Our customers are tilers, floor layers and fitters who kneel for hours with their weight on knees and ankles. We want a wearable kneeling support, one for each lower leg, that they can walk in and sit back on when they kneel.

1. When the wearer kneels, the sitting weight reaches the floor through the support, not through knee or ankle. Wearers weigh up to 120 kg and may put 1,200 N on one support.
2. The sitting surface is 250 to 330 mm above the floor when kneeling.
3. It must not tip, sideways or backward, on a floor that slopes 10 degrees.
4. For a wearer whose knee is 540 mm above the floor in boots, it clears the floor by at least 50 mm when standing.
5. The knee has at least 35 mm of cushioning under it, and nothing hard beside it within 35 mm of its centre line. The knee is supported both walking and kneeling, with nothing to adjust in between.
6. It fits calves of 320 to 430 mm girth, ankles of 220 to 320 mm, and boots up to 120 mm wide.
7. A gloved hand can put it on and take it off without losing the fit. Each fastening round the leg holds a pull of 500 N.
8. It weighs no more than 1.7 kg and, as worn, stays within 650 mm high, 350 mm deep and 220 mm wide.
9. It works in dust and wet grout. The knee padding comes out for washing without tools.
10. It has no power supply.
11. We need 6,000 supports a year.

We are a small maker of metal-framed trade equipment. Our bender holds one bend radius per set-up, and assembly is one bench with hand tools.

The designer's answer:

**What the loads ask**

1. **Two postures, one rigid frame.** Standing, the frame hangs on the leg. Kneeling, it tips a quarter turn with the shin, so its front members become runners on the floor and its rear carries a seat over the ankle. The hard case is 1,200 N on the seat. Walking loads little but the straps.

2. **Two side tubes, not one, and no folding.** A single tube beside the leg would carry 1,200 N at a lever of 149 mm. In the tube chosen below that is 300 MPa, over the 240 MPa yield, before any twist. Folding legs would stow smaller, but each hinge would see 600 N × 149 mm = 89 N·m, and a latch 20 mm from its pin would see 4.5 kN, in grout. Two fixed tubes need neither.

**Shaping the frame round a leg and a boot**

3. **Width.** The tubes stand 160 mm apart between centres, 140 mm clear. A 120 mm boot passes, and so does a 430 mm calf, about 137 mm across if round; worn, it lies behind the runners, not between them. Nothing joins the tubes below the seat.

4. **Profile.** Each tube has a runner, two post stretches and a seat rail, with bends of 85, 31 and 76 degrees. All lie in one plane at 50 mm radius, so one set-up makes them. Kneeling, the runner meets the floor 399 mm from the knee pivot, and the seat's middle is 306 mm from it. The sitting surface is about 290 mm up.

5. **Tube section.** The middle bend is the worst place. A 20 × 3 mm tube has a section modulus of 597 mm³, so 600 N × 149 mm gives 150 MPa. Curvature and axial load add about a sixth. With all the weight over the seat's front screws the lever is 198 mm and the simple stress 199 MPa. A 2 mm wall (464 mm³) would reach 256 MPa there and yield. The material is aluminium 6061-T6, bent soft and then aged. The screw holes run across the bend plane, on the neutral axis.

**A knee pad that serves two angles**

6. **It swivels.** The walking knee wants the pad about 25 degrees off the runners; kneeling wants it flat. Fixed at 25 degrees, its thigh end would lift the runners about 40 mm off the floor at the knee. So it turns on two 12 mm pivots.

7. **Stub pivots, not a shaft.** A through shaft would leave 19 mm of foam over it. Two 25 mm stubs leave the middle free, with 43 mm of foam under the knee. The nearest hard pieces beside the knee, the tray's barbs, start 41 mm from the centre line.

8. **Load and friction.** The knee presses through foam and sole straight to the floor. The pivots carry only the tray's share of the seat load: 1,200 × (399 − 306)/399 = 280 N for a centred sitter, and 427 N with the weight over the front screws. Ribs under them take it down. Two 25 N wave washers at about 7.5 mm radius and a friction of 0.25 give roughly 0.1 N·m, enough to stop a 0.2 kg pad flapping.

9. **Washing.** The cushion snaps over four barbs on the tray's floor and is meant to peel off by hand.

**A seat that also squares the frame**

10. **Core.** Glass-filled nylon with four moulded-in M6 inserts, two a side at 100 mm pitch, so it can't rotate. Its deck hangs 6 mm below the screw line, which gives 24 mm of foam over it without raising the seat. At the seat's sides, over the raised ends of the core's beams, only about 8 mm is left. The leg side is hollowed for the calf.

11. **Joints.** Each M6 screw clamps tube and saddle against metal: the cross bar, a pivot or an insert. At 5 N·m the clamp is 5/(0.2 × 0.006) = 4.2 kN, and no plastic lies in that path to creep. The seat's lower screws stand 9 mm into the last bend, so they get their own saddles, keyed by a peg.

**Straps that come off without losing their setting**

12. **Hooks.** Opening the hook tape each time would lose the fit. Instead each strap ends in a steel hook that presses onto the outer tube from the side. The plate leans 19 degrees off the strap, so the pull runs through the tube's centre and draws the hook on. A leaf spring keeps it there when the strap is slack. At 500 N the tongue sees 500 × 12.4/8 = about 780 MPa, hence hardened 420 stainless.

13. **Anchors.** On the other tube, a flat aluminium ring turns on a blind rivet rated 2,200 N in shear. The tail doubles back through it and grips by hook tape.

**Making, at 6,000 a year**

- Tubes: bent, aged, drilled in a jig.
- Cross bar and pivots: turned from one thick drawn tube, already at tapping bore.
- Saddles: die cast in A380, with drafted holes.
- Knee tray (polypropylene) and seat core: injection moulded; the tray's sole has windows for the steel that forms the barbs.
- Cushions: self-skinning polyurethane, so there is no cover to sew or soak. The seat is foamed round its core.
- Strap plates, keepers and anchor rings: stamped. Hook studs: cold headed.
- Straps: 50 mm webbing, cut hot and sewn.
- Bought: eight M6 × 35 screws with locking patch, four inserts, four tube plugs, two wave washers, two shims, two blind rivets, hook tape.
- There are no cables or hoses.

**Assembly and service**

1. Plug the anchor tube, rivet on both rings over their saddles, and lay on the other saddles.
2. Screw on the seat, cross bar and one pivot.
3. Add that pivot's wave washer and shim, then the knee tray.
4. Set three saddles on the free ends of the seat's two bosses and the cross bar. Plug the hook tube, screw on its saddle and pivot, add washer and shim, and enter the pivot in the tray.
5. Put in the hook tube's other three screws, lay the runners on a flat plate, with the tray over its edge, and tighten the screws of the seat and the cross bar.
6. Press in the knee cushion.
7. Snap on the hooks, with straps already sewn to them, and thread the tails.

A 4 mm key fits every screw. Undoing the hook tube's screws at the seat and the cross bar frees it together with its pivot, which is round and has to be gripped to be unscrewed. Each hook pulls off with its strap.

**Check against the brief**

1. 1,200 N: missed, and the larger tubes are to be tested. Centred on the seat it gives about 176 MPa with curvature and axial load; over the front screws about 230, only 4% under yield. Sitting there and 20 mm to one side gives 230 × 1.25 = 288, past yield, and dropping onto the seat at twice body weight would set the bend. Over the front screws that drop means 2 × 230 = 460 MPa, and only 20 mm to one side, with 100/160 of the load on one tube, 575. At the present size even 7075-T6 yields at about 500, and 6061 would outgrow the width or the weight, so the tubes need both a stronger alloy and a larger diameter, sized for a sitter off to one side; about 0.2 kg is left for this and the feet in 3 together. The nylon seat core isn't in these sums: its stress and creep with the weight over the front screws must be worked out before its mould is cut.
2. Seat height: met, about 290 mm at the middle.
3. Tipping: missed. A centred sitter tips it only at about 14 degrees sideways and 17 backward, but on the 10-degree slope, sitting more than about 20 mm off to the side, or about 40 mm toward the heel, tips it. Each runner needs a foot at its heel end that meets the floor further out and further back; its reach has to be worked out within the 220 mm width, and it will put more load on the tray.
4. Floor clearance: met, 540 − 478 = 62 mm with the knee level with the pivots; the larger tubes and the feet must leave 50. There is one frame size, so a shorter leg loses clearance millimetre for millimetre.
5. Knee: met under the middle 80 mm, with 43 mm of foam, and with 41 mm to the side. Hollows from 28 mm out would save about 13 g, but leave a knee set down off centre only about 13 mm of foam. So the foam is full to 40 mm out, just short of the barbs. Further out it is cored from below, and a knee that reaches there has less. The pad swivels freely between walking and kneeling, with nothing to adjust.
6. Fit: boot width met with 140 mm; strap range to be tried on legs.
7. Hooks: 500 N holds by calculation in the tongue, 780 MPa against a yield of about 1,350, and in the ring's end bar, 500 × 52/8/24.5 = 133 against 240; the seams, the tape's grip and the gloved snap action are to be tested.
8. Mass: the tubes are 2 × 881 mm × 160 mm² × 2.7 g/cm³ = 0.76 kg, the whole an estimated 1.5 kg, to be weighed. Size: met, about 588 × 305 × 196 mm.
9. Washing: no tools are meant to be needed, but the full foam beside the barbs may make the cushion stiff to peel off, which has to be tried by hand. Wet grout is alkaline and attacks bare aluminium, so the aluminium pieces need an alkali-proof coat, which isn't in the model yet. That coat in grout, and dust in the hooks, are to be tested.
10. No power supply: met.
11. Volume: the tooling above suits 6,000 a year. At 220 eight-hour days the one bench has under 18 minutes for each; whether that is enough isn't shown, and assembly has to be timed.

One more weak spot: kneeling, the tray lifts the runner 8.7 mm at the calf hook, whose tongue takes nearly 4 of that. On rubble it will touch, so a deeper tray sole has to be worked out.

The model that follows still has the present tubes and no feet. Tubes and feet hold up its release, since a wearer could fall; the cushion has to be tried before its mould is cut. Saddles, plugs and hooks must be fitted to the larger tube before they are tooled or ordered.

design.py (build123d, millimetres) builds the pieces and their assembly, and ends with product, the parts list, where each made piece names the folder of its shop programs. Part 1 of 2:

FILE: design.py
"""Wearable kneeling support: a tube frame for one lower leg, with a swivelling knee pad, a seat over the ankle and two straps on snap hooks."""
import functools
import math

from build123d import *


# The wearer moves it: it has no drives, cables or boards. Kneeling lays the runners on the floor and stands the seat over the ankle.

# Frame, as worn on a standing leg
LEAN = 8  # runners, back from upright
SPAN = 160  # between the tubes' centres
TUBE_D = 20
TUBE_WALL = 3  # for the middle bend, 150 from the seat's load, and to bear the screws without sleeves
TUBE_LEGS = (465, 131, 165, 150)  # corner to corner: runner, lower post, upper post, seat rail
TUBE_BENDS = (85, 31, 76)
TUBE_BEND_R = 50
END_TO_HOLE = 20
KNEE_PITCH = 120  # pivot to cross bar
SEAT_PITCH = 100
CALF_DROP = 52  # pivot to calf hook
ANKLE_DROP = 76  # upper seat screw to ankle hook
CLEAR_HOLE = 6.6  # for the screws and the anchors' rivets

# Screwed joints, at 5 N m: each screw clamps tube and saddle against a cross bar, pivot or insert, metal on metal
SCREW_D, SCREW_PITCH, SCREW_L = 6, 1, 35  # ISO 7380-2
SCREW_FLANGE_D, SCREW_FLANGE_T, SCREW_DOME_D, SCREW_HEAD_H, SCREW_KEY, SCREW_SOCKET = 13.6, 1.2, 10, 3.3, 4, 2.1
LEAD_IN = 0.4  # at the mouths of the bores
SADDLE_D, SADDLE_WEB, SADDLE_LIP = 18, 2.5, 3
SOCKET_D, SOCKET_DEEP = 12.2, 1.2  # in the saddle's back: it pilots the bar, the pivot or the insert's flange
PEG_D, PEG_L, PEG_PLAY, PEG_OFFSET = 3, 3, 0.4, 9.2  # on the seat's lower bosses: it turns the bend saddle into the bend, and keeps a plain one off
PEG_RIB_D, EAR_D, EAR_H = 4.4, 7, 4.7  # the rib that carries it, and the bend saddle's ear, which takes it and marks the piece
SOCKET_Y = (SPAN - TUBE_D) / 2 - SADDLE_WEB  # where the clamped faces lie
BAR_D, BAR_CHAMFER, BAR_THREAD = 12, 0.3, 16  # thick tube, bored to the tap's size, for the cross bar and the pivots
BAR_L = 2 * SOCKET_Y
PIVOT_L = 25  # two stubs, which leave the foam under the knee clear
INSERT_L, INSERT_FLANGE_T = 13, 1.3  # moulded in; the flange takes the screw's clamp, so that the nylon bears none of it
INSERT_HEX, INSERT_GROOVE_D, INSERT_GROOVE_W = 9, 7.5, 2  # the nylon grips the hexagon against turning and fills two grooves against pulling
PLUG_HEAD, PLUG_DEEP, PLUG_SKIN, PLUG_RIB, PLUG_RIB_PITCH = 3, 11, 1.2, 0.9, 2.4
PLUG_GRIP = 0.25  # of its ribs over the tube's bore; free, they stand further out and fold back as barbs
WAVE_OD, WAVE_ID, WAVE_T, WAVE_HIGH = 18, 12.2, 0.2, 0.8  # 1.38 high when free
SHIM_OD, SHIM_ID, SHIM_T = 18, 12.06, 0.5  # DIN 988

DRAFT, FINE_DRAFT, PIN_DRAFT = 1.5, 0.5, 4  # of moulded walls, of ribs and bosses, and of die-cast holes

# Knee pad: about its pivots, x toward the thigh, z toward the knee
SWIVEL = 25  # off the runners, as worn standing
TRAY_ABOVE, TRAY_BELOW = 106, 92
TRAY_W = 124
TRAY_FLOOR, TRAY_RIM = 20, 27  # kneeling, the sole lifts the runners and the calf hook off the floor
TRAY_CORNER_R, TRAY_EDGE_R = 34, 18
TRAY_WALL = 1.8
TRAY_BOSS_D, TRAY_BOSS_L, TRAY_BORE = 18.5, 9, 12.3
TRAY_BOSS_Y = SOCKET_Y - SOCKET_DEEP - WAVE_HIGH - SHIM_T
CRADLE_Y, CRADLE_L, CRADLE_T, CRADLE_H = 44, 26, 1.5, 18  # ribs beside the knee, which take each pivot's load straight down to the floor
CUSHION_PROUD, CUSHION_EDGE_R = 5, 4
CUSHION_ROOM = 2  # round the cradles and pivots
POCKETS, POCKET_W, POCKET_DEEP, POCKET_PITCH = ((-75, -19), (19, 89)), 14, 34, 94  # cored from below, but only from just inside the barbs outward: the knee has full foam
BARB_Y, BARB_L, BARB_T, BARB_REACH = 43, 20, 1.6, 4.5  # one stands on the tray's floor in each pocket and hooks outward
BARB_NOSE, BARB_LEAD = 0.6, 3.6  # its land and its lead-in
WINDOW_ROOM, SHUT_DRAFT = 0.6, 3  # in the sole under each barb, for the steel that forms it
BUTTRESS_L, LEDGE_H, NOTCH_ROOM = 34, 9, 1  # of foam, in each pocket: the barb snaps into a notch in it, over a ledge that covers the window
DISH_R, DISH_DEEP, DISH_END = 110, 7, 30  # hollow for shin and kneecap
SCOOP_DEEP = 8  # in the rim under the shin

# Seat: about its upper screws, x toward the heel, z toward the calf
SEAT_ABOVE, SEAT_BELOW = 35, 140
SEAT_BACK, SEAT_FRONT = 18, 59
SEAT_SMALL_R, SEAT_LARGE_R = 26, 49
SEAT_W = 120  # the ankle strap passes between it and the tubes
WELT_D, WELT_IN, WELT_PROUD = 5, 1.8, 2  # bead round each side
PANEL_IN, PANEL_SLOPE, PANEL_DEEP = 5.5, 2.5, 3  # the side panel lies sunk inside the bead
TROUGH_R, TROUGH_DEEP, TROUGH_BLEND = 58, 27, 8  # hollow for the calf
CORE_W, CORE_DECK, CORE_FOOT, CORE_WALL = 106, 6, 23, 2.2  # the deck is slung below the screws, under 24 of foam
CORE_RIBS, CORE_RIB_T, CORE_RIB_PITCH, CORE_KEY_PITCH, CORE_KEY_HOLE = 2, 1.6, 28, 22, 14
BEAM_W, BEAM_TOP, BEAM_CRANK = 19, 5, 26  # two hollow, round-topped beams, whose ends are cranked up to the bosses
CORE_BOSS_D, CORE_BORE_DEEP = 17, 14  # the mould's pin, which carries the insert, leaves room past the screw's tip
CORE_BOSS_Y = SOCKET_Y - INSERT_FLANGE_T
PEG_RIB_H = CORE_BOSS_Y - CORE_W / 2 - PEG_PLAY  # short of the saddle, so that it bears no load

# Hook: from the plate's back over the tube's centre, x toward the webbing, z away from the tube; angles run round the tongue's curl from there.
# It is pressed onto the tube from the side, until the keeper snaps over, and pulled off the same way, for 3 mm of webbing.
# The tongue bears the strap's pull and rolls on the tube into line with it; the stud only keeps the hook at its height.
PLATE_T, PLATE_L, PLATE_H, PLATE_SHOULDER, PLATE_NECK = 2, 41, 60, 11, -6.5
PLATE_CORNER_R, PLATE_SHOULDER_R, PLATE_NECK_R = 3, 5, 2
PLATE_BAR, SLOT_L, OUTER_SLOT_W, INNER_SLOT_W, SLOT_R = 5, 52, 5, 11.5, 1.5
PLATE_HIGH = 12.6  # over the tube's centre
PLATE_TOE_IN = 19  # off its strap, whose pull then runs through the tube's centre
TONGUE_W, TONGUE_R = 12, 11.7
TONGUE_WRAP, TONGUE_END = 127, 3  # its straight end lies past the line of pull, which therefore draws it on
TONGUE_TAPER, TONGUE_TIP_W, TONGUE_TIP_R = 50, 7, 1.5  # it narrows from that angle on, and so lies close on the floor side at the strap's slant
STUD_AT, STUD_HEAD_D, STUD_HEAD_H = 20, 5.2, 1.4
STUD_D, RIVET_PLAY = 3, 0.1  # its tail, which rivets the keeper to the plate
STUD_NOSE_D, STUD_NOSE_H, STUD_POINT_D, STUD_POINT_H = 5, 6, 3.6, 1.2
STUD_HOLE, HOOK_ROLL = 8, 9  # in the tube, and the degrees that it lets the hook roll each way
KEEPER_T, KEEPER_W, KEEPER_TIP_W, KEEPER_DEEP = 0.4, 12, 4, 15
KEEPER_TAIL, KEEPER_TAIL_END = 45, 0.7  # degrees into the tongue's curl, which keep it from turning on the stud, and a straight end
KEEPER_FOOT, KEEPER_SET, KEEPER_ARM = 0.6, (10, 3), 5.5  # flat on the plate, then set off it, so that the arm can spring
KEEPER_BOW, KEEPER_LIP, KEEPER_LEAD = (110, 6.5), (95, 2.5), 2.5  # past the tube's crown, and flared as a lead-in
KEEPER_FREE = 6  # degrees by which the bow is bent further than it sits
HOOK_OFF, HOOK_TRAVEL = 38, 18  # the way on and off, and how far until the keeper's lip is clear
HOOK_WAY = ((HOOK_OFF, 3), (20, 2), (10, 25))  # (angle, travel): once the stud is out, the hand follows the strap's swing

# Anchor: a flat ring, aimed along its strap and riveted on a saddle outside the far tube; about its rivet, x toward the webbing
ANCHOR_T, ANCHOR_L, ANCHOR_H, ANCHOR_BAR, ANCHOR_SHOULDER = 3, 43, 63, 7, 30
ANCHOR_APEX, ANCHOR_NOSE_R, ANCHOR_CORNER_R = -21, 11, 5
ANCHOR_WINDOW = [(12, 13), (32, SLOT_L / 2), (ANCHOR_L - ANCHOR_BAR, SLOT_L / 2)]
ANCHOR_HIGH = TUBE_D / 2 + SADDLE_WEB + SOCKET_DEEP  # over the tube's centre
RIVET_D, RIVET_HEAD_D, RIVET_RIM, RIVET_CROWN, RIVET_BULB, RIVET_MANDREL = 6.4, 13.4, 0.9, 2.7, 9.3, 3.9  # ISO 15977, 2200 N in shear
RIVET_GRIP = ANCHOR_T + SOCKET_DEEP + SADDLE_WEB + TUBE_WALL

# Straps: straight webbing, from the tubes' centre line, x along it. Each is sewn to its hook, runs taut round the leg, and doubles back through its anchor.
# Hook and anchor swivel with it to its slant on the leg; the webbing leaves them square
WEB_W, WEB_T, WEB_GAP = 50, 1.2, 0.25
HOOK_LOOP_R, ANCHOR_LOOP_R, DIP_ANGLE, DIP_R, DIP_START = 2.2, 3.4, 30, 4, 1.6  # round the end bars
CALF_STRAP = dict(slant=13, reach=172, hook_aim=9, anchor_aim=15, tail=150)  # aims: toward the leg
ANKLE_STRAP = dict(slant=-9, reach=120, hook_aim=13, anchor_aim=24, tail=115)  # over the seat's edges, which set its aims
SEWN_LAP = 60  # like the tails, from the bar
TAPE_L, TAPE_T = 60, 1.5  # hook tape at the tail's end: it grips anywhere on the webbing's loop face and sets the length


def sin(degrees):
    return math.sin(math.radians(degrees))


def cos(degrees):
    return math.cos(math.radians(degrees))


def tan(degrees):
    return math.tan(math.radians(degrees))


# The tube lies in its own xz plane, with the pivot's hole at the origin and the runner pointing down
TUBE_SETBACKS = [0, *(TUBE_BEND_R * tan(angle / 2) for angle in TUBE_BENDS), 0]
TUBE_STRAIGHTS = [leg - TUBE_SETBACKS[k] - TUBE_SETBACKS[k + 1] for k, leg in enumerate(TUBE_LEGS)]
TUBE_CORNERS = [Vector(0, 0, END_TO_HOLE)]
for k, leg in enumerate(TUBE_LEGS):
    TUBE_CORNERS.append(TUBE_CORNERS[-1] - Vector(sin(sum(TUBE_BENDS[:k])), 0, cos(sum(TUBE_BENDS[:k]))) * leg)
RAIL_END = Pos(TUBE_CORNERS[-1]) * Rot(0, sum(TUBE_BENDS) - 180, 0)
SEAT = RAIL_END * Pos(0, 0, -END_TO_HOLE) * Rot(0, 90, 0)
SEAT_BEND = TUBE_STRAIGHTS[-1] - END_TO_HOLE  # the lower screw stands just past the start of the last bend
SEAT_TURN = math.degrees(math.asin((SEAT_PITCH - SEAT_BEND) / TUBE_BEND_R))
SEAT_SCREWS = [Pos(0, 0, 0), Pos(SEAT_PITCH, 0, TUBE_BEND_R * (1 - cos(SEAT_TURN)))]
PIVOT, BAR = Pos(0, 0, 0), Pos(0, 0, -KNEE_PITCH)
SCREWED = [PIVOT, BAR, *(SEAT * screw * Rot(0, -90 - turn, 0) for screw, turn in zip(SEAT_SCREWS, (0, SEAT_TURN)))]  # z along the tube
STRAPS = [(Pos(0, 0, -CALF_DROP) * Rot(0, 180, 0), CALF_STRAP), (RAIL_END * Pos(0, 0, -END_TO_HOLE - ANKLE_DROP), ANKLE_STRAP)]  # z along the tube
BEND_CENTRES = [TUBE_CORNERS[k + 1] + Vector(-cos(turned), 0, sin(turned)) * (TUBE_BEND_R / cos(angle / 2)) for k, angle in enumerate(TUBE_BENDS) for turned in [sum(TUBE_BENDS[:k]) + angle / 2]]
PIVOT_HEIGHT = TUBE_BEND_R + TUBE_D / 2 - (Rot(0, -LEAN, 0) * Pos(BEND_CENTRES[1])).position.Z
OUTER, INNER = -1, 1  # the sides, along y


def outward(side, y):
    """A place y from the middle on that side, with its z pointing away from the leg."""
    return Pos(0, side * y, 0) * Rot(-side * 90, 0, 0)


def way(place, *direction):
    """A direction of that place, in the frame that it stands in."""
    return list((place * Pos(*direction)).position - place.position)


INSERTS = [screw * outward(side, SOCKET_Y) for side in (OUTER, INNER) for screw in SEAT_SCREWS]  # on the seat
PEGS = [SEAT.inverse() * SCREWED[-1] * outward(side, CORE_W / 2) * Pos(PEG_OFFSET, 0, 0) for side in (OUTER, INNER)]  # on the seat, toward the bend's centre
BARBS = [Pos((start + end) / 2, side * BARB_Y, TRAY_WALL - TRAY_FLOOR) * Rot(0, 0, side * 90) for start, end in POCKETS for side in (OUTER, INNER)]  # on the tray's floor, x outward


def curl(angle, inside=0):
    """On the hook: that far round the tongue's back, or inside it, with z pointing away from the tube."""
    return Pos(0, 0, -TONGUE_R) * Rot(0, -angle, 0) * Pos(0, 0, TONGUE_R - inside)


STUD, KEEPER = curl(STUD_AT), Rot(90, 0, 0)  # on the hook


# From a tube's centre at a strap's place
def slanted(sizes):
    return Rot(0, sizes["slant"], 0)


def hook_at(sizes):
    return slanted(sizes) * Rot(0, 0, sizes["hook_aim"] + PLATE_TOE_IN) * outward(OUTER, PLATE_HIGH)


def rivet_at(sizes):
    """On the tube's axis, with z along the anchor's rivet: as far up the tube as puts the ring level with its strap."""
    rise = (ANCHOR_HIGH + ANCHOR_T / 2) * sin(sizes["anchor_aim"]) * tan(sizes["slant"])
    return Pos(0, 0, -rise) * Rot(0, 0, -sizes["anchor_aim"]) * outward(INNER, 0)


def anchor_at(sizes):
    swivel = math.degrees(math.atan(tan(sizes["slant"]) * cos(sizes["anchor_aim"])))
    return rivet_at(sizes) * Pos(0, 0, ANCHOR_HIGH) * Rot(0, 0, swivel)


STUD_HOLES = [place * hook_at(sizes) * STUD for place, sizes in STRAPS]
RIVET_HOLES = [place * rivet_at(sizes) * Pos(0, 0, TUBE_D / 2) for place, sizes in STRAPS]


def side_tube():
    with BuildPart() as tube:
        with BuildLine():
            FilletPolyline(*TUBE_CORNERS, radius=TUBE_BEND_R)
        with BuildSketch(Plane.XY.offset(END_TO_HOLE)):
            Circle(TUBE_D / 2)
            Circle(TUBE_D / 2 - TUBE_WALL, mode=Mode.SUBTRACT)
        sweep()
        with Locations(*(place * outward(OUTER, 0) for place in SCREWED)):
            Cylinder(CLEAR_HOLE / 2, 2 * TUBE_D, mode=Mode.SUBTRACT)
    return tube.part


def make_hook_tube():
    with BuildPart() as tube:
        add(side_tube())
        with Locations(*STUD_HOLES):  # under the hooks
            Hole(STUD_HOLE / 2, TUBE_D / 2)
    return tube.part


def make_anchor_tube():
    with BuildPart() as tube:
        add(side_tube())
        with Locations(*RIVET_HOLES):
            Hole(CLEAR_HOLE / 2, TUBE_D / 2)
    return tube.part


def make_cross_bar():
    with BuildPart() as bar:
        Cylinder(BAR_D / 2, BAR_L)
        chamfer(bar.edges().filter_by(GeomType.CIRCLE), BAR_CHAMFER)
        Hole((SCREW_D - SCREW_PITCH) / 2)
        with Locations(Pos(0, 0, BAR_L / 2), Rot(180, 0, 0) * Pos(0, 0, BAR_L / 2)):
            CounterSinkHole(SCREW_D / 2, SCREW_D / 2 + BAR_CHAMFER, BAR_THREAD, 90)  # M6
    return bar.part


def make_pivot():
    with BuildPart() as pivot:
        Cylinder(BAR_D / 2, PIVOT_L)
        chamfer(pivot.edges().filter_by(GeomType.CIRCLE), BAR_CHAMFER)
        Hole((SCREW_D - SCREW_PITCH) / 2)
        with Locations((0, 0, PIVOT_L / 2)):
            CounterSinkHole(SCREW_D / 2, SCREW_D / 2 + BAR_CHAMFER, BAR_THREAD, 90)  # M6
    return pivot.part


def saddle_blank():
    """About its socket's floor, before the tube's seat is cut."""
    with BuildPart() as saddle:
        with BuildSketch(Plane.XY.offset(-SOCKET_DEEP)):
            Circle(SADDLE_D / 2)
        extrude(amount=SOCKET_DEEP + SADDLE_WEB + SADDLE_LIP, taper=DRAFT)
        with BuildSketch():
            Circle(SOCKET_D / 2)
        extrude(amount=-SOCKET_DEEP, taper=-PIN_DRAFT, mode=Mode.SUBTRACT)
        with BuildSketch():
            Circle(CLEAR_HOLE / 2)
        extrude(amount=SADDLE_WEB + SADDLE_LIP, taper=-PIN_DRAFT, mode=Mode.SUBTRACT)
    return saddle.part


def make_saddle():
    with BuildPart() as saddle:
        add(saddle_blank())
        with Locations((0, 0, SADDLE_WEB + TUBE_D / 2)):
            Cylinder(TUBE_D / 2, 2 * SADDLE_D, rotation=(90, 0, 0), mode=Mode.SUBTRACT)
    return saddle.part


def peg_hole():
    with BuildPart() as hole:
        with BuildSketch(Plane.XY.offset(-SOCKET_DEEP)):
            with Locations((PEG_OFFSET, 0)):
                Circle((PEG_D + PEG_PLAY) / 2)
        extrude(amount=PEG_L + PEG_PLAY / 2, taper=PIN_DRAFT)
    return hole.part


def make_bend_saddle():
    """For the seat's lower screws, which stand in the tubes' last bend. Its ear points to the bend's centre."""
    with BuildPart() as saddle:
        add(saddle_blank())
        with BuildSketch(Plane.XY.offset(-SOCKET_DEEP)):
            with Locations((PEG_OFFSET, 0)):
                Circle(EAR_D / 2)
            Circle(SOCKET_D / 2 + 1, mode=Mode.SUBTRACT)
        extrude(amount=EAR_H, taper=DRAFT)
        add(peg_hole(), mode=Mode.SUBTRACT)
        with Locations((TUBE_BEND_R, 0, SADDLE_WEB + TUBE_D / 2)):
            Torus(TUBE_BEND_R, TUBE_D / 2, mode=Mode.SUBTRACT)
    return saddle.part


@functools.cache
def tray_body(inset=0, top=TRAY_RIM):
    """The knee tray's drafted form, set in by inset, from its floor up to top."""
    grow = (top - TRAY_RIM) * tan(DRAFT) - inset
    with BuildPart() as body:
        with BuildSketch(Plane.XY.offset(top)):
            with Locations(((TRAY_ABOVE - TRAY_BELOW) / 2, 0)):
                RectangleRounded(TRAY_ABOVE + TRAY_BELOW + 2 * grow, TRAY_W + 2 * grow, TRAY_CORNER_R + grow)
        extrude(amount=top + TRAY_FLOOR - inset, dir=(0, 0, -1))
        draft(body.faces().filter_by(Plane.XY, reverse=True), Plane.XY.offset(top), -DRAFT)
        fillet(body.edges().group_by(Axis.Z)[0], TRAY_EDGE_R - inset)
    return body.part


def tray_cradles():
    """At each side, a rib across the pivot's tip, tied to the wall at both ends, and a keel under the pivot."""
    with BuildPart() as ribs:
        with BuildSketch(Plane.XY.offset(-TRAY_FLOOR + TRAY_WALL / 2)):
            with GridLocations(0, 2 * CRADLE_Y + TRAY_W, 1, 2):
                RectangleRounded(CRADLE_L + CRADLE_T, TRAY_W + CRADLE_T, 2 * CRADLE_T)
                RectangleRounded(CRADLE_L - CRADLE_T, TRAY_W - CRADLE_T, CRADLE_T, mode=Mode.SUBTRACT)
                Rectangle(CRADLE_T, TRAY_W)
        extrude(amount=CRADLE_H + TRAY_WALL / 2, taper=FINE_DRAFT)
    return ribs.part


def shin_scoop():
    with BuildPart() as scoop:
        with Locations((-TRAY_BELOW, 0, TRAY_RIM - SCOOP_DEEP + DISH_R)):
            Cylinder(DISH_R, TRAY_BELOW, rotation=(0, 90, 0))
    return scoop.part


def barb():
    """A drafted block with its lead-in; the window's steel undercuts it."""
    with BuildPart() as block:
        with BuildSketch():
            with Locations((-BARB_T, 0)):
                Rectangle(BARB_T + BARB_REACH, BARB_L, align=(Align.MIN, Align.CENTER))
        extrude(amount=LEDGE_H + BARB_NOSE + BARB_LEAD, taper=FINE_DRAFT)
        chamfer(block.faces().sort_by(Axis.Z)[-1].edges().sort_by(Axis.X)[-1], BARB_LEAD)
    return block.part


def barb_window():
    with BuildPart() as window:
        with BuildSketch(Plane.XY.offset(LEDGE_H)):
            Rectangle(BARB_REACH + WINDOW_ROOM, BARB_L + 2 * WINDOW_ROOM, align=(Align.MIN, Align.CENTER))
        extrude(amount=-LEDGE_H - 2 * TRAY_WALL)
        sides = window.faces().filter_by(Plane.XY, reverse=True).sort_by(Axis.X)
        draft(sides[:1], Plane.XY.offset(LEDGE_H), FINE_DRAFT)
        draft(window.faces().filter_by(Plane.XY, reverse=True).sort_by(Axis.X)[1:], Plane.XY.offset(LEDGE_H), SHUT_DRAFT)
    return window.part


def make_knee_tray():
    with BuildPart() as tray:
        add(tray_body())
        with BuildSketch(*(Plane(outward(side, TRAY_BOSS_Y - TRAY_BOSS_L)) for side in (OUTER, INNER))):  # bearing bosses
            Circle(TRAY_BOSS_D / 2)
        extrude(amount=TRAY_BOSS_L, taper=DRAFT)
        add(tray_body(TRAY_WALL), mode=Mode.SUBTRACT)
        add(tray_cradles() & tray_body(TRAY_WALL / 2))
        with Locations(*BARBS):
            add(barb())
            add(barb_window(), mode=Mode.SUBTRACT)
        Cylinder(TRAY_BORE / 2, SPAN, rotation=(90, 0, 0), mode=Mode.SUBTRACT)
        chamfer([wire.edge() for end in (0, -1) for wire in tray.faces().sort_by(Axis.Y)[end].inner_wires()], LEAD_IN)
        add(shin_scoop(), mode=Mode.SUBTRACT)
    return tray.part


def knee_dish():
    axis_z = TRAY_RIM + CUSHION_PROUD - DISH_DEEP + DISH_R
    with BuildPart() as dish:
        with BuildSketch(Plane.XY.offset(axis_z)):
            with BuildLine():
                Polyline((DISH_END + DISH_R, 0), (-2 * TRAY_BELOW, 0), (-2 * TRAY_BELOW, DISH_R), (DISH_END, DISH_R))
                RadiusArc((DISH_END, DISH_R), (DISH_END + DISH_R, 0), DISH_R)
            make_face()
        revolve(axis=Axis((0, 0, axis_z), (1, 0, 0)))
    return dish.part


def cushion_pockets():
    """Each has a buttress on its outer side, notched for the barb."""
    with BuildPart() as pockets:
        with BuildSketch(Plane.XY.offset(-TRAY_FLOOR)):
            for start, end in POCKETS:
                with Locations(((start + end) / 2, 0)), GridLocations(0, POCKET_PITCH, 1, 2):
                    SlotOverall(end - start, POCKET_W)
        extrude(amount=TRAY_WALL + POCKET_DEEP, taper=DRAFT)
        with BuildSketch(*(Plane(at).offset(POCKET_DEEP) for at in BARBS)):
            RectangleRounded(2 * POCKET_W, BUTTRESS_L, CUSHION_EDGE_R, align=(Align.MIN, Align.CENTER))
        extrude(amount=-POCKET_DEEP - TRAY_WALL, taper=DRAFT, mode=Mode.SUBTRACT)
        with BuildSketch(*(Plane(at).offset(LEDGE_H) for at in BARBS)):
            Rectangle(BARB_REACH + NOTCH_ROOM, BARB_L + 2 * CUSHION_ROOM, align=(Align.MIN, Align.CENTER))
        extrude(amount=BARB_NOSE + BARB_LEAD + NOTCH_ROOM)
    return pockets.part


def make_knee_cushion():
    with BuildPart() as cushion:
        add(tray_body(TRAY_WALL, TRAY_RIM + CUSHION_PROUD))
        fillet(cushion.edges().group_by(Axis.Z)[-1], CUSHION_EDGE_R)
        add(knee_dish(), mode=Mode.SUBTRACT)
        with BuildSketch(Plane.XY.offset(BAR_D / 2 + CUSHION_ROOM)):  # it peels off the barbs and over the pivots, to be washed or changed
            with GridLocations(0, 2 * CRADLE_Y + TRAY_W, 1, 2):
                RectangleRounded(CRADLE_L + 2 * CUSHION_ROOM, TRAY_W + 2 * CUSHION_ROOM, CUSHION_EDGE_R)
        extrude(amount=-TRAY_RIM, taper=-DRAFT, mode=Mode.SUBTRACT)
        add(cushion_pockets(), mode=Mode.SUBTRACT)
    return cushion.part


def core_beam(screw, inset=0):
    """The seat core's beam from boss to boss at that screw, set in by inset."""
    end_top, middle = screw.position.Z - BEAM_W / 2, CORE_W / 2 - BEAM_CRANK
    with BuildPart() as beam:
        for y, top in ((-CORE_W / 2, end_top), (-middle, BEAM_TOP), (middle, BEAM_TOP), (CORE_W / 2, end_top)):
            with BuildSketch(Plane.XZ.offset(y)) as section:
                with Locations((screw.position.X, CORE_FOOT + CORE_WALL)):
                    Trapezoid(BEAM_W - 2 * inset, CORE_FOOT + CORE_WALL - top - inset, 90 - FINE_DRAFT, rotation=180, align=(Align.CENTER, Align.MIN))
                fillet(section.vertices().group_by(Axis.Y)[0], BEAM_W / 2 - inset - 1)
        loft(ruled=True)
    return beam.part


@functools.cache
def make_seat_core():
    foot = Plane((SEAT_PITCH / 2, 0, CORE_FOOT), x_dir=(1, 0, 0), z_dir=(0, 0, -1))
    with BuildPart() as within_rim:
        with BuildSketch(foot):
            Rectangle(2 * SEAT_PITCH, CORE_W - 2 * CORE_WALL)
        extrude(amount=2 * CORE_FOOT, taper=FINE_DRAFT)
    with BuildPart() as core:
        with BuildSketch(foot):
            Rectangle(SEAT_PITCH, CORE_W)
        extrude(amount=CORE_FOOT - CORE_DECK)
        add([core_beam(screw) for screw in SEAT_SCREWS])
        split(bisect_by=foot, keep=Keep.TOP)
        add([core_beam(screw, CORE_WALL) & within_rim.part for screw in SEAT_SCREWS], mode=Mode.SUBTRACT)
        with BuildSketch(foot):  # pockets between the ribs
            Rectangle(SEAT_PITCH - BEAM_W, CORE_W - 2 * CORE_WALL)
            with GridLocations(CORE_RIB_PITCH, 0, CORE_RIBS, 1):
                Rectangle(CORE_RIB_T, CORE_W, mode=Mode.SUBTRACT)
        extrude(amount=CORE_FOOT - CORE_DECK - CORE_WALL, taper=FINE_DRAFT, mode=Mode.SUBTRACT)
        with Locations(foot), GridLocations(CORE_RIB_PITCH, CORE_KEY_PITCH, CORE_RIBS + 1, 4):  # the foam keys through the deck
            Cylinder(CORE_KEY_HOLE / 2, 2 * CORE_FOOT, mode=Mode.SUBTRACT)
        with BuildSketch(*(Plane(screw * outward(side, CORE_W / 2)) for side in (OUTER, INNER) for screw in SEAT_SCREWS)):
            Circle(CORE_BOSS_D / 2)
        extrude(amount=CORE_BOSS_Y - CORE_W / 2, taper=FINE_DRAFT)
        with BuildSketch(*(Plane(peg) for peg in PEGS)):
            Circle(PEG_RIB_D / 2)
        extrude(amount=PEG_RIB_H, taper=FINE_DRAFT)
        with BuildSketch(*(Plane(peg).offset(PEG_RIB_H) for peg in PEGS)):
            Circle(PEG_D / 2)
        extrude(amount=PEG_L + PEG_PLAY, taper=PIN_DRAFT)
        with Locations(*INSERTS):
            add(make_insert(), mode=Mode.SUBTRACT)
            Hole(SCREW_D / 2, CORE_BORE_DEEP)
    return core.part


def seat_outline(inset=0):
    with BuildSketch(Plane.XZ) as outline:
        with Locations(((SEAT_BELOW - SEAT_ABOVE) / 2, (SEAT_FRONT - SEAT_BACK) / 2)):
            Rectangle(SEAT_ABOVE + SEAT_BELOW - 2 * inset, SEAT_FRONT + SEAT_BACK - 2 * inset)
        corners = outline.vertices().sort_by(Axis((0, 0, 0), (1, 1, 0)))
        fillet([corners[0], corners[3]], SEAT_SMALL_R - inset)
        fillet([outline.vertices().sort_by_distance(corner)[0] for corner in corners[1:3]], SEAT_LARGE_R - inset)
    return outline.sketch.face()


def seat_panel(side):
    """What the sunk side panel leaves free."""
    with BuildPart() as panel:
        loft([Pos(0, side * y, 0) * seat_outline(inset) for y, inset in ((SEAT_W / 2, PANEL_IN), (SEAT_W / 2 - PANEL_DEEP, PANEL_IN + PANEL_SLOPE))], ruled=True)
    return panel.part


@functools.cache
def seat_body():
    """The seat as its skin shows it."""
    with BuildPart() as seat:
        extrude(seat_outline(), amount=SEAT_W / 2, both=True)
        with Locations((0, 0, SEAT_FRONT - TROUGH_DEEP + TROUGH_R)):
            Cylinder(TROUGH_R, 3 * SEAT_BELOW, rotation=(0, 90, 0), mode=Mode.SUBTRACT)
        fillet(seat.faces().sort_by_distance((SEAT_PITCH / 2, 0, SEAT_FRONT))[0].edges(), TROUGH_BLEND)
        for side in (OUTER, INNER):
            seam = Pos(0, side * ((SEAT_W - WELT_D) / 2 + WELT_PROUD), 0) * seat_outline(WELT_IN).outer_wire()
            with BuildSketch(Plane(seam @ 0, z_dir=seam % 0)):
                Circle(WELT_D / 2)
            sweep(path=seam)
            add(seat_panel(side), mode=Mode.SUBTRACT)
    return seat.part


def make_seat_cushion():
    with BuildPart() as cushion:
        add(seat_body())
        add(make_seat_core(), mode=Mode.SUBTRACT)
        with Locations(*INSERTS):  # no foam gets into the bosses
            Hole(BAR_D / 2, CORE_BORE_DEEP + 1)
    return cushion.part


END_BAR = PLATE_L - PLATE_BAR  # where each bar of the plate begins
MIDDLE_BAR = END_BAR - OUTER_SLOT_W - PLATE_BAR
PLATE_SLOTS = [(MIDDLE_BAR - INNER_SLOT_W / 2, INNER_SLOT_W), (END_BAR - OUTER_SLOT_W / 2, OUTER_SLOT_W)]
PLATE_CORNERS = [(PLATE_NECK, TONGUE_W / 2, PLATE_NECK_R), (PLATE_SHOULDER, PLATE_H / 2, PLATE_SHOULDER_R), (PLATE_L, PLATE_H / 2, PLATE_CORNER_R)]


def plate_outline():
    """The plate as seen from outside, with its tongue."""
    with BuildSketch() as outline:
        half = [(-TUBE_D, TONGUE_W / 2), *((x, y) for x, y, _ in PLATE_CORNERS)]
        Polygon(*((x, -y) for x, y in half), *half[::-1], align=None)
        for x, y, radius in PLATE_CORNERS:
            fillet([outline.vertices().sort_by_distance((x, side * y))[0] for side in (-1, 1)], radius)
    return outline.sketch


def tongue_face():
    """The middle surface of the tongue's curl, trimmed to the plate's neck and to the taper."""
    taper, tip = (curl(angle, -PLATE_T / 2).position.Z for angle in (TONGUE_TAPER, TONGUE_WRAP))
    with BuildPart() as trim:
        extrude(plate_outline(), amount=2 * TUBE_D, both=True)
        with BuildSketch(Plane.YZ):
            half = [(PLATE_H, TUBE_D), (PLATE_H, taper), (TONGUE_W / 2, taper), (TONGUE_TIP_W / 2, tip)]
            Polygon(*((-y, z) for y, z in half), *half[::-1], align=None)
        extrude(amount=-TUBE_D, mode=Mode.INTERSECT)
    middle = Face.revolve(Edge.make_line((0, -PLATE_H / 2, PLATE_T / 2), (0, PLATE_H / 2, PLATE_T / 2)), 180, Axis((0, 0, -TONGUE_R), (0, -1, 0)))
    return (middle & trim.part).face()


def make_strap_plate():
    with BuildPart() as plate:
        with BuildSketch():
            add(plate_outline())
            split(bisect_by=Plane.YZ)
            for x, width in PLATE_SLOTS:
                with Locations((x, 0)):
                    RectangleRounded(width, SLOT_L, SLOT_R, mode=Mode.SUBTRACT)
        extrude(amount=PLATE_T)
        thicken(tongue_face(), PLATE_T / 2, both=True)
        with BuildSketch(Plane(curl(TONGUE_WRAP))) as end:
            Rectangle(TONGUE_END, TONGUE_TIP_W, align=(Align.MAX, Align.CENTER))
            fillet(end.vertices().group_by(Axis.X)[0], TONGUE_TIP_R)
        extrude(amount=PLATE_T)
        with Locations(STUD * Pos(0, 0, PLATE_T)):
            Hole((STUD_D + RIVET_PLAY) / 2, 2 * PLATE_T)
    return plate.part


STUD_NOSE = [(0, -STUD_NOSE_H), (STUD_POINT_D / 2, -STUD_NOSE_H), (STUD_NOSE_D / 2, STUD_POINT_H - STUD_NOSE_H)]


def make_hook_stud():
    """As riveted: its shoulder and its head bed on the curl of keeper and tongue."""
    with BuildPart() as stud:
        with BuildSketch(Plane.XZ):
            with BuildLine():
                rim = (STUD_HEAD_D / 2, PLATE_T)
                Polyline((0, PLATE_T + STUD_HEAD_H), *STUD_NOSE, (STUD_NOSE_D / 2, 0), (STUD_HEAD_D / 2, 0), rim)
                TangentArc((0, PLATE_T + STUD_HEAD_H), rim, tangent=(1, 0))
            make_face()
        revolve(axis=Axis.Z)
        with BuildSketch(Plane.XZ):
            with Locations((0, -TONGUE_R)):
                Circle(TONGUE_R + PLATE_T)
                Circle(TONGUE_R - KEEPER_T, mode=Mode.SUBTRACT)
        extrude(amount=STUD_HEAD_D, both=True, mode=Mode.SUBTRACT)
        Cylinder(STUD_D / 2, 2 * PLATE_T)
    return stud.part


def keeper_path():
    """The keeper's middle line, from its tail in the tongue's curl to its lip: start, heading and path."""
    start = (curl(KEEPER_TAIL, KEEPER_T / 2) * Pos(-KEEPER_TAIL_END, 0, 0)).position
    tail = (KEEPER_TAIL, TONGUE_R - KEEPER_T / 2)
    return (start.X, start.Z), KEEPER_TAIL, [*backward([KEEPER_BOW, KEEPER_ARM, KEEPER_SET, KEEPER_FOOT, tail, KEEPER_TAIL_END]), KEEPER_LIP, KEEPER_LEAD]


def keeper_width(depth):
    """It narrows with its depth below the plate, as its bending moment does."""
    return KEEPER_W - (KEEPER_W - KEEPER_TIP_W) * depth / KEEPER_DEEP


def make_keeper():
    with BuildPart() as keeper:
        add(band(*keeper_path(), KEEPER_T, KEEPER_W + 1))
        with BuildSketch(Plane.YZ):
            half = [(-depth, keeper_width(depth) / 2) for depth in (-1, TUBE_D)]
            Polygon(*((y, -z) for y, z in half[::-1]), *half, align=None)
        extrude(amount=TUBE_D, both=True, mode=Mode.INTERSECT)
        with Locations(KEEPER.inverse() * STUD * Pos(0, 0, PLATE_T)):
            Hole((STUD_D + RIVET_PLAY) / 2, 2 * PLATE_T)
    return keeper.part


ANCHOR_CORNERS = [(ANCHOR_APEX, 0, ANCHOR_NOSE_R), *((x, side * ANCHOR_H / 2, ANCHOR_CORNER_R) for side, x in ((-1, ANCHOR_SHOULDER), (-1, ANCHOR_L), (1, ANCHOR_L), (1, ANCHOR_SHOULDER)))]
WINDOW_CORNERS = [*((x, -y) for x, y in ANCHOR_WINDOW), *ANCHOR_WINDOW[::-1]]


def make_anchor_plate():
    with BuildPart() as anchor:
        with BuildSketch() as flat:
            Polygon(*((x, y) for x, y, _ in ANCHOR_CORNERS), align=None)
            for x, y, radius in ANCHOR_CORNERS:
                fillet(flat.vertices().sort_by_distance((x, y))[0], radius)
            Polygon(*WINDOW_CORNERS, align=None, mode=Mode.SUBTRACT)
            fillet([flat.vertices().sort_by_distance(corner)[0] for corner in WINDOW_CORNERS], SLOT_R)
            Circle(CLEAR_HOLE / 2, mode=Mode.SUBTRACT)
        extrude(amount=ANCHOR_T)
    return anchor.part


LAYER, TAPED_LAYER = WEB_T + WEB_GAP, WEB_T + TAPE_T  # from one strand's middle to the next


def loop_on(plate, aim, bar, wide, thick, radius):
    """The centre of a loop that is drawn up against a plate's end bar, with x along the strand, which leaves it at aim."""
    plate = Rot(0, 0, -aim) * plate
    middle = (plate * Pos(bar + wide / 2, 0, thick / 2)).position
    edges = [(plate * Pos(bar, side * WEB_W / 2, thick)).position for side in (-1, 1)]
    return Rot(0, 0, aim) * Pos(min(edge.X + math.sqrt(radius**2 - (edge.Y - middle.Y) ** 2) for edge in edges), middle.Y)


def strand_ends(sizes):
    """The inner strand beside the hook's loop and beside the anchor's: each a place, with x along the strand."""
    hook, anchor = (Pos(0, side * SPAN / 2, 0) * slanted(sizes).inverse() * fitting(sizes) for side, fitting in ((OUTER, hook_at), (INNER, anchor_at)))
    anchor_aim = math.degrees(math.asin(way(anchor, 1, 0, 0)[1]))
    return (loop_on(hook, sizes["hook_aim"], END_BAR, PLATE_BAR, PLATE_T, HOOK_LOOP_R) * Pos(0, HOOK_LOOP_R + WEB_T / 2),
            loop_on(anchor, anchor_aim, ANCHOR_L - ANCHOR_BAR, ANCHOR_BAR, ANCHOR_T, ANCHOR_LOOP_R) * Pos(0, -ANCHOR_LOOP_R - WEB_T / 2))


# A path, seen from above, is a list of straights and (angle, radius) bends
def backward(path):
    return [(-move[0], move[1]) if isinstance(move, tuple) else move for move in path[::-1]]


def alongside(path, offset, length):
    """The first length of a path, run offset to its left."""
    moves = []
    for move in path:
        bend = isinstance(move, tuple)
        whole = math.radians(abs(move[0])) * move[1] if bend else move
        share = min(1, length / whole)
        moves.append((move[0] * share, move[1] - math.copysign(offset, move[0])) if bend else move * share)
        length -= whole
        if length <= 0:
            return moves


def far_end(place, path):
    """The end of a path that starts along that place's x, and the heading back from there."""
    x, y, heading = place.position.X, place.position.Y, place.orientation.Z
    for move in path:
        if isinstance(move, tuple):
            turn = math.copysign(move[1], move[0])
            x, y, heading = x + turn * (sin(heading + move[0]) - sin(heading)), y - turn * (cos(heading + move[0]) - cos(heading)), heading + move[0]
        else:
            x, y = x + move * cos(heading), y + move * sin(heading)
    return (x, y), heading + 180


def round_leg(sizes):
    """The loaded strand, from the hook's loop to the anchor's: two straights, and the arc between them that goes out to the strap's reach."""
    at_hook, at_anchor = strand_ends(sizes)
    ends = (at_hook * Pos(0, -LAYER), at_anchor)
    aims = [abs(end.orientation.Z) for end in ends]
    runs = [(sizes["reach"] - WEB_T / 2 - end.position.X) / cos(aim) for end, aim in zip(ends, aims)]
    leg_r = sum(abs(end.position.Y) - run * sin(aim) for end, run, aim in zip(ends, runs, aims)) / sum(tan(45 - aim / 2) for aim in aims)
    from_hook, to_anchor = (run - leg_r * tan(45 - aim / 2) for run, aim in zip(runs, aims))
    return [from_hook, (180 - sum(aims), leg_r), to_anchor]


def round_bar(radius, start, layer, onward):
    """From the inner strand round an end bar, on by start, and down to lie a layer outside it; then the rest of the onward path."""
    turn_r = radius + WEB_T / 2
    dip = (2 * turn_r - layer - 2 * DIP_R * (1 - cos(DIP_ANGLE))) / sin(DIP_ANGLE)
    dip_end = start + 2 * DIP_R * sin(DIP_ANGLE) + dip * cos(DIP_ANGLE)
    return [(180, turn_r), start, (DIP_ANGLE, DIP_R), dip, (-DIP_ANGLE, DIP_R), onward[0] - dip_end, *onward[1:]]


def strap_path(sizes):
    """The webbing's middle line, from its sewn end to its tail: start, heading and path."""
    strand = round_leg(sizes)
    lap = alongside(strand, LAYER, SEWN_LAP)
    tail = alongside(backward(strand), TAPED_LAYER, sizes["tail"])
    through_anchor = backward(round_bar(ANCHOR_LOOP_R, ANCHOR_BAR, TAPED_LAYER, backward(tail)[::-1]))[::-1]  # the same loop, the other way round
    return *far_end(strand_ends(sizes)[0], lap), [*backward(lap), *round_bar(HOOK_LOOP_R, DIP_START, LAYER, strand), *through_anchor]


def band(start, heading, moves, thick, wide):
    """A band that stands upright along a path."""
    with BuildPart() as part:
        with BuildSketch():
            with BuildLine():
                at, way = Vector(start), Vector(cos(heading), sin(heading))
                for move in moves:
                    stretch = JernArc(at, way, move[1], move[0]) if isinstance(move, tuple) else Line(at, at + way * move)
                    at, way = stretch @ 1, stretch % 1
            trace(line_width=thick)
        extrude(amount=wide / 2, both=True)
    return part.part


def make_calf_strap():
    return band(*strap_path(CALF_STRAP), WEB_T, WEB_W)


def make_ankle_strap():
    return band(*strap_path(ANKLE_STRAP), WEB_T, WEB_W)


def hook_tape(sizes):
    """Between the tail's end and the loaded strand."""
    under_tail = alongside(backward(round_leg(sizes)), TAPED_LAYER / 2, sizes["tail"])
    return band(*far_end(strand_ends(sizes)[1] * Pos(0, TAPED_LAYER / 2), under_tail), alongside(backward(under_tail), 0, TAPE_L), TAPE_T, WEB_W)


def make_calf_tape():
    return hook_tape(CALF_STRAP)


def make_ankle_tape():
    return hook_tape(ANKLE_STRAP)


def make_screw():
    with BuildPart() as screw:
        with BuildSketch(Plane.XZ):
            with BuildLine():
                r, crown = SCREW_D / 2, SCREW_KEY * 0.6
                Polyline((crown, SCREW_HEAD_H), (0, SCREW_HEAD_H), (0, -SCREW_L), (r - SCREW_PITCH * 0.6, -SCREW_L), (r, SCREW_PITCH * 0.6 - SCREW_L), (r, 0), (SCREW_FLANGE_D / 2, 0), (SCREW_FLANGE_D / 2, SCREW_FLANGE_T * 0.6), (SCREW_DOME_D / 2, SCREW_FLANGE_T))
                RadiusArc((crown, SCREW_HEAD_H), (SCREW_DOME_D / 2, SCREW_FLANGE_T), SCREW_D)
            make_face()
        revolve(axis=Axis.Z)
        with BuildSketch(Plane.XY.offset(SCREW_HEAD_H)):
            RegularPolygon(SCREW_KEY / 2, 6, major_radius=False)
        extrude(amount=-SCREW_SOCKET, mode=Mode.SUBTRACT)
    return screw.part


def make_insert():
    """About its flange's face."""
    body = INSERT_L - INSERT_FLANGE_T
    with BuildPart() as insert:
        with BuildSketch():
            RegularPolygon(INSERT_HEX / 2, 6, major_radius=False)
        extrude(amount=-INSERT_L)
        Cylinder(BAR_D / 2, INSERT_FLANGE_T, align=(Align.CENTER, Align.CENTER, Align.MAX))
        with BuildSketch(Plane.XZ):
            with Locations(*((INSERT_GROOVE_D / 2, -INSERT_FLANGE_T - body * k / 3) for k in (1, 2))):
                Rectangle(INSERT_HEX, INSERT_GROOVE_W, align=(Align.MIN, Align.CENTER))
        revolve(axis=Axis.Z, mode=Mode.SUBTRACT)
        Hole(SCREW_D / 2)
    return insert.part


def make_plug():
    bore = TUBE_D / 2 - TUBE_WALL
    with BuildPart() as plug:
        Cylinder(TUBE_D / 2, PLUG_HEAD, align=(Align.CENTER, Align.CENTER, Align.MIN))
        fillet(plug.faces().sort_by(Axis.Z)[-1].edges(), PLUG_SKIN)
        Cylinder(bore - PLUG_SKIN, PLUG_DEEP, align=(Align.CENTER, Align.CENTER, Align.MAX))
        with Locations(*((0, 0, -PLUG_RIB_PITCH * k) for k in range(1, 5))):
            Cylinder(bore + PLUG_GRIP / 2, PLUG_RIB, align=(Align.CENTER, Align.CENTER, Align.MIN))
        Cylinder(bore - 2 * PLUG_SKIN, PLUG_DEEP, align=(Align.CENTER, Align.CENTER, Align.MAX), mode=Mode.SUBTRACT)
    return plug.part


def make_wave_washer():
    wave = (WAVE_HIGH - WAVE_T) / 2
    rims = [Edge.make_spline([(d / 2 * cos(a), d / 2 * sin(a), wave + wave * cos(3 * a)) for a in range(0, 360, 10)], periodic=True) for d in (WAVE_ID, WAVE_OD)]
    with BuildPart() as washer:
        extrude(Face.make_surface_from_curves(*rims), amount=WAVE_T, dir=(0, 0, 1))
    return washer.part


def make_shim():
    with BuildPart() as shim:
        with BuildSketch():
            Circle(SHIM_OD / 2)
            Circle(SHIM_ID / 2, mode=Mode.SUBTRACT)
        extrude(amount=SHIM_T)
    return shim.part


def make_rivet():
    """As set: its bulb beds on the tube's round bore."""
    bore, back = RIVET_MANDREL / 2, -RIVET_GRIP
    with BuildPart() as rivet:
        with BuildSketch(Plane.XZ):
            with BuildLine():
                Polyline((RIVET_HEAD_D / 2, RIVET_RIM), (RIVET_HEAD_D / 2, 0), (RIVET_D / 2, 0), (RIVET_D / 2, back))
                Spline((RIVET_D / 2, back), (RIVET_BULB / 2, back - 0.4 * RIVET_D), (0.54 * RIVET_D, back - RIVET_D), tangents=((1, 0), (-0.2, -1)))
                Polyline((0.54 * RIVET_D, back - RIVET_D), (bore, back - RIVET_D), (bore, RIVET_CROWN))
                TangentArc((bore, RIVET_CROWN), (RIVET_HEAD_D / 2, RIVET_RIM), tangent=(1, 0))
            make_face()
        revolve(axis=Axis.Z)
        with BuildSketch(Plane.XZ):
            with Locations((0, -ANCHOR_HIGH - ANCHOR_T)):
                Circle(TUBE_D / 2)
                Circle(TUBE_D / 2 - TUBE_WALL, mode=Mode.SUBTRACT)
        extrude(amount=RIVET_BULB, both=True, mode=Mode.SUBTRACT)
        with BuildSketch():
            Circle(RIVET_D / 2)
            Circle(bore, mode=Mode.SUBTRACT)
        extrude(amount=back - RIVET_D)
    return rivet.part


def make_rivet_mandrel():
    """What stays of it: it breaks off inside the head."""
    with BuildPart() as mandrel:
        with Locations((0, 0, -RIVET_GRIP - RIVET_D)):
            Cylinder(RIVET_MANDREL / 2, RIVET_GRIP + RIVET_D + RIVET_RIM, align=(Align.CENTER, Align.CENTER, Align.MIN))
            Cylinder(0.46 * RIVET_D, 0.4 * RIVET_D, align=(Align.CENTER, Align.CENTER, Align.MAX))
        fillet(mandrel.edges().group_by(Axis.Z)[0], RIVET_D / 4)
    return mandrel.part

if __name__ == "__main__":
    FRAME = Pos(0, 0, PIVOT_HEIGHT) * Rot(0, -LEAN, 0)
    KNEE = FRAME * Rot(0, SWIVEL - 90, 0)
    SIDES = (OUTER, INNER)
    tubes = {side: FRAME * Pos(0, side * SPAN / 2, 0) for side in SIDES}
    hooks, rivets, anchors = ([tubes[side] * place * fitting(sizes) for place, sizes in STRAPS] for side, fitting in ((OUTER, hook_at), (INNER, rivet_at), (INNER, anchor_at)))
    straps = [FRAME * place * slanted(sizes) for place, sizes in STRAPS]
    saddles = [*(FRAME * at * outward(side, SOCKET_Y) for side in SIDES for at in SCREWED[:-1]), *(at * Pos(0, 0, TUBE_D / 2 + SADDLE_WEB) * Rot(180, 0, 0) for at in rivets)]
    pivot, saddle, bend_saddle, screw, insert, plug = make_pivot(), make_saddle(), make_bend_saddle(), make_screw(), make_insert(), make_plug()
    plate, stud, keeper = make_strap_plate(), make_hook_stud(), make_keeper()
    wave_washer, shim, anchor, rivet, mandrel = make_wave_washer(), make_shim(), make_anchor_plate(), make_rivet(), make_rivet_mandrel()

    assembly = Compound(children=[
        tubes[OUTER] * make_hook_tube(),  # Hook tube-1
        tubes[INNER] * make_anchor_tube(),  # Anchor tube-1
        *[tubes[side] * end * plug for side in SIDES for end in (Pos(TUBE_CORNERS[0]), RAIL_END)],  # Tube plug
        FRAME * BAR * outward(INNER, 0) * make_cross_bar(),  # Cross bar-1
        *[FRAME * PIVOT * outward(side, SOCKET_Y - PIVOT_L / 2) * pivot for side in SIDES],  # Pivot
        *[at * saddle for at in saddles],  # Saddle
        *[FRAME * SCREWED[-1] * outward(side, SOCKET_Y) * bend_saddle for side in SIDES],  # Bend saddle
        *[FRAME * at * outward(side, (SPAN + TUBE_D) / 2) * screw for side in SIDES for at in SCREWED],  # Screw
        KNEE * make_knee_tray(),  # Knee tray-1
        KNEE * make_knee_cushion(),  # Knee cushion-1
        *[KNEE * outward(side, TRAY_BOSS_Y) * shim for side in SIDES],  # Shim
        *[KNEE * outward(side, TRAY_BOSS_Y + SHIM_T) * wave_washer for side in SIDES],  # Wave washer
        FRAME * SEAT * make_seat_core(),  # Seat core-1
        FRAME * SEAT * make_seat_cushion(),  # Seat cushion-1
        *[FRAME * SEAT * at * insert for at in INSERTS],  # Insert
        *[at * plate for at in hooks],  # Strap plate
        *[at * STUD * stud for at in hooks],  # Hook stud
        *[at * KEEPER * keeper for at in hooks],  # Keeper
        *[at * anchor for at in anchors],  # Anchor plate
        *[at * Pos(0, 0, ANCHOR_HIGH + ANCHOR_T) * rivet for at in rivets],  # Rivet
        *[at * Pos(0, 0, ANCHOR_HIGH + ANCHOR_T) * mandrel for at in rivets],  # Rivet mandrel
        straps[0] * make_calf_strap(),  # Calf strap-1
        straps[1] * make_ankle_strap(),  # Ankle strap-1
        straps[0] * make_calf_tape(),  # Calf tape-1
        straps[1] * make_ankle_tape(),  # Ankle tape-1
    ])

    def copies(piece, *numbers):
        return [f"{piece}-{n}" for n in numbers]

    HOOK_NAMES = ("calf hook", "ankle hook")
    BLIND_RIVET = "blind rivet 6.4 x 16, ISO 15977, dome, aluminium on a steel mandrel, grip 6 to 10"
    FROM_OUTER, FROM_INNER = [0, OUTER, 0], [0, INNER, 0]

    product = {
        "name": "Wearable kneeling support",
        "yearly": 6000,
        "pieces": {
            "Hook tube": {"folder": "hook_tube", "material": "aluminium 6061-T6", "finish": "polished aluminium"},  # both tubes are bent soft, then aged
            "Anchor tube": {"folder": "anchor_tube", "material": "aluminium 6061-T6", "finish": "polished aluminium"},
            "Cross bar": {"folder": "cross_bar", "material": "aluminium 6061-T6", "finish": "aluminium"},
            "Pivot": {"folder": "pivot", "material": "aluminium 6061-T6", "finish": "aluminium"},
            "Saddle": {"folder": "saddle", "material": "aluminium A380", "finish": "aluminium"},
            "Bend saddle": {"folder": "bend_saddle", "material": "aluminium A380", "finish": "aluminium"},
            "Knee tray": {"folder": "knee_tray", "material": "PP", "finish": "black plastic"},
            "Knee cushion": {"folder": "knee_cushion", "material": "foam", "finish": "black rubber"},  # both cushions are self-skinning polyurethane
            "Seat core": {"folder": "seat_core", "material": "PA6-GF30", "finish": "black plastic"},
            "Seat cushion": {"folder": "seat_cushion", "material": "foam", "finish": "black plastic"},
            "Strap plate": {"folder": "strap_plate", "material": "stainless steel 420", "finish": "stainless steel"},  # hardened, for a strap's 500 N
            "Hook stud": {"folder": "hook_stud", "material": "stainless steel 304", "finish": "stainless steel", "set": True},
            "Keeper": {"folder": "keeper", "material": "stainless spring steel 301", "finish": "stainless steel", "flexible": True},
            "Anchor plate": {"folder": "anchor_plate", "material": "aluminium 6061-T6", "finish": "aluminium"},
            "Calf strap": {"folder": "calf_strap", "material": "fabric", "finish": "black fabric"},  # both straps are loop-faced polyester webbing
            "Ankle strap": {"folder": "ankle_strap", "material": "fabric", "finish": "black fabric"},
            "Calf tape": {"bought": "sew-on hook tape 50 wide, nylon, 60 long", "material": "fabric", "finish": "black fabric", "grams": 1},
            "Ankle tape": {"bought": "sew-on hook tape 50 wide, nylon, 60 long", "material": "fabric", "finish": "black fabric", "grams": 1},
            "Screw": {"bought": "flanged button head screw M6 x 35, ISO 7380-2, stainless A2, with locking patch", "material": "stainless steel", "finish": "stainless steel", "grams": 8.4,
                      "threads": [{"male": True, "d": SCREW_D, "pitch": SCREW_PITCH, "from": [0, 0, 0], "to": [0, 0, -SCREW_L]}]},
            "Insert": {"bought": "mould-in threaded insert M6 x 13, hexagon 9, flange 12, brass", "material": "brass", "finish": "brass", "grams": 4.7,
                       "threads": [{"male": False, "d": SCREW_D, "pitch": SCREW_PITCH, "from": [0, 0, 0], "to": [0, 0, -INSERT_L]}]},
            "Tube plug": {"bought": "ribbed end plug for round tube 20 x 3", "material": "polyethylene", "finish": "black plastic", "grams": 1.5},
            "Wave washer": {"bought": "wave spring washer 12 x 18 x 0.2, for 12 mm shaft, 25 N", "material": "spring steel", "finish": "bright steel", "grams": 0.216, "flexible": True},
            "Shim": {"bought": "shim ring 12 x 18 x 0.5, steel, DIN 988", "material": "steel strip, cold rolled", "finish": "steel", "grams": 0.555},
            "Rivet": {"bought": BLIND_RIVET, "material": "aluminium AlMg3.5", "finish": "aluminium", "grams": 1.54, "set": True},
            "Rivet mandrel": {"bought": BLIND_RIVET, "material": "mild steel", "finish": "zinc steel", "grams": 1.64},
        },
        "bodies": {
            "frame": ["Hook tube-1", "Anchor tube-1"],
            "knee pad": ["Knee tray-1", "Knee cushion-1"],
            **{name: [f"{piece}-{n}" for piece in ("Strap plate", "Hook stud", "Keeper")] for n, name in enumerate(HOOK_NAMES, 1)},
        },
        "joins": [
            *([plug_copy, "Hook tube-1", "press"] for plug_copy in copies("Tube plug", 1, 2)),
            *([plug_copy, "Anchor tube-1", "press"] for plug_copy in copies("Tube plug", 3, 4)),
            *(["Seat core-1", insert_copy, "overmould"] for insert_copy in copies("Insert", 1, 2, 3, 4)),
            ["Seat cushion-1", "Seat core-1", "overmould"],
            ["Knee cushion-1", "Knee tray-1", "snap"],
            *([f"Hook stud-{n}", f"Strap plate-{n}", "stake"] for n in (1, 2)),
            *([f"Rivet mandrel-{n}", f"Rivet-{n}", "crimp"] for n in (1, 2)),  # the set body closes on it
            # Loops round the end bars, one sewn shut, one shut by the hook tape
            *([strap_copy, f"{fitting}-{n}", "tie"] for n, strap_copy in enumerate(("Calf strap-1", "Ankle strap-1"), 1) for fitting in ("Strap plate", "Anchor plate")),
            ["Calf tape-1", "Calf strap-1", "sew"],
            ["Ankle tape-1", "Ankle strap-1", "sew"],
        ],
        "joints": [
            # The leg and the floor end the pad's swing; off the leg it has no stop, and only the wave washers brake it
            {"name": "knee pad swivel", "type": "hinge", "on": "frame", "moves": "knee pad", "at": [0, 0, PIVOT_HEIGHT], "axis": [0, 1, 0], "range": [-35, 15], "holds_by": "load"},
            *({"name": name, "type": "turn-slide", "on": "frame", "moves": name, "at": list((tubes[OUTER] * place).position), "about": way(FRAME * place, 0, 0, 1), "axis": way(at * curl(HOOK_OFF), 0, 0, 1),
               "range": {"turn": [-HOOK_ROLL, HOOK_ROLL], "slide": [0, HOOK_TRAVEL]}, "comes_out": True, "holds_by": [f"Keeper-{n}", "Hook tube-1"]}
              for n, (name, at, (place, _)) in enumerate(zip(HOOK_NAMES, hooks, STRAPS), 1)),
        ],
        "bends": [[keeper_copy, "Hook tube-1"] for keeper_copy in copies("Keeper", 1, 2)],
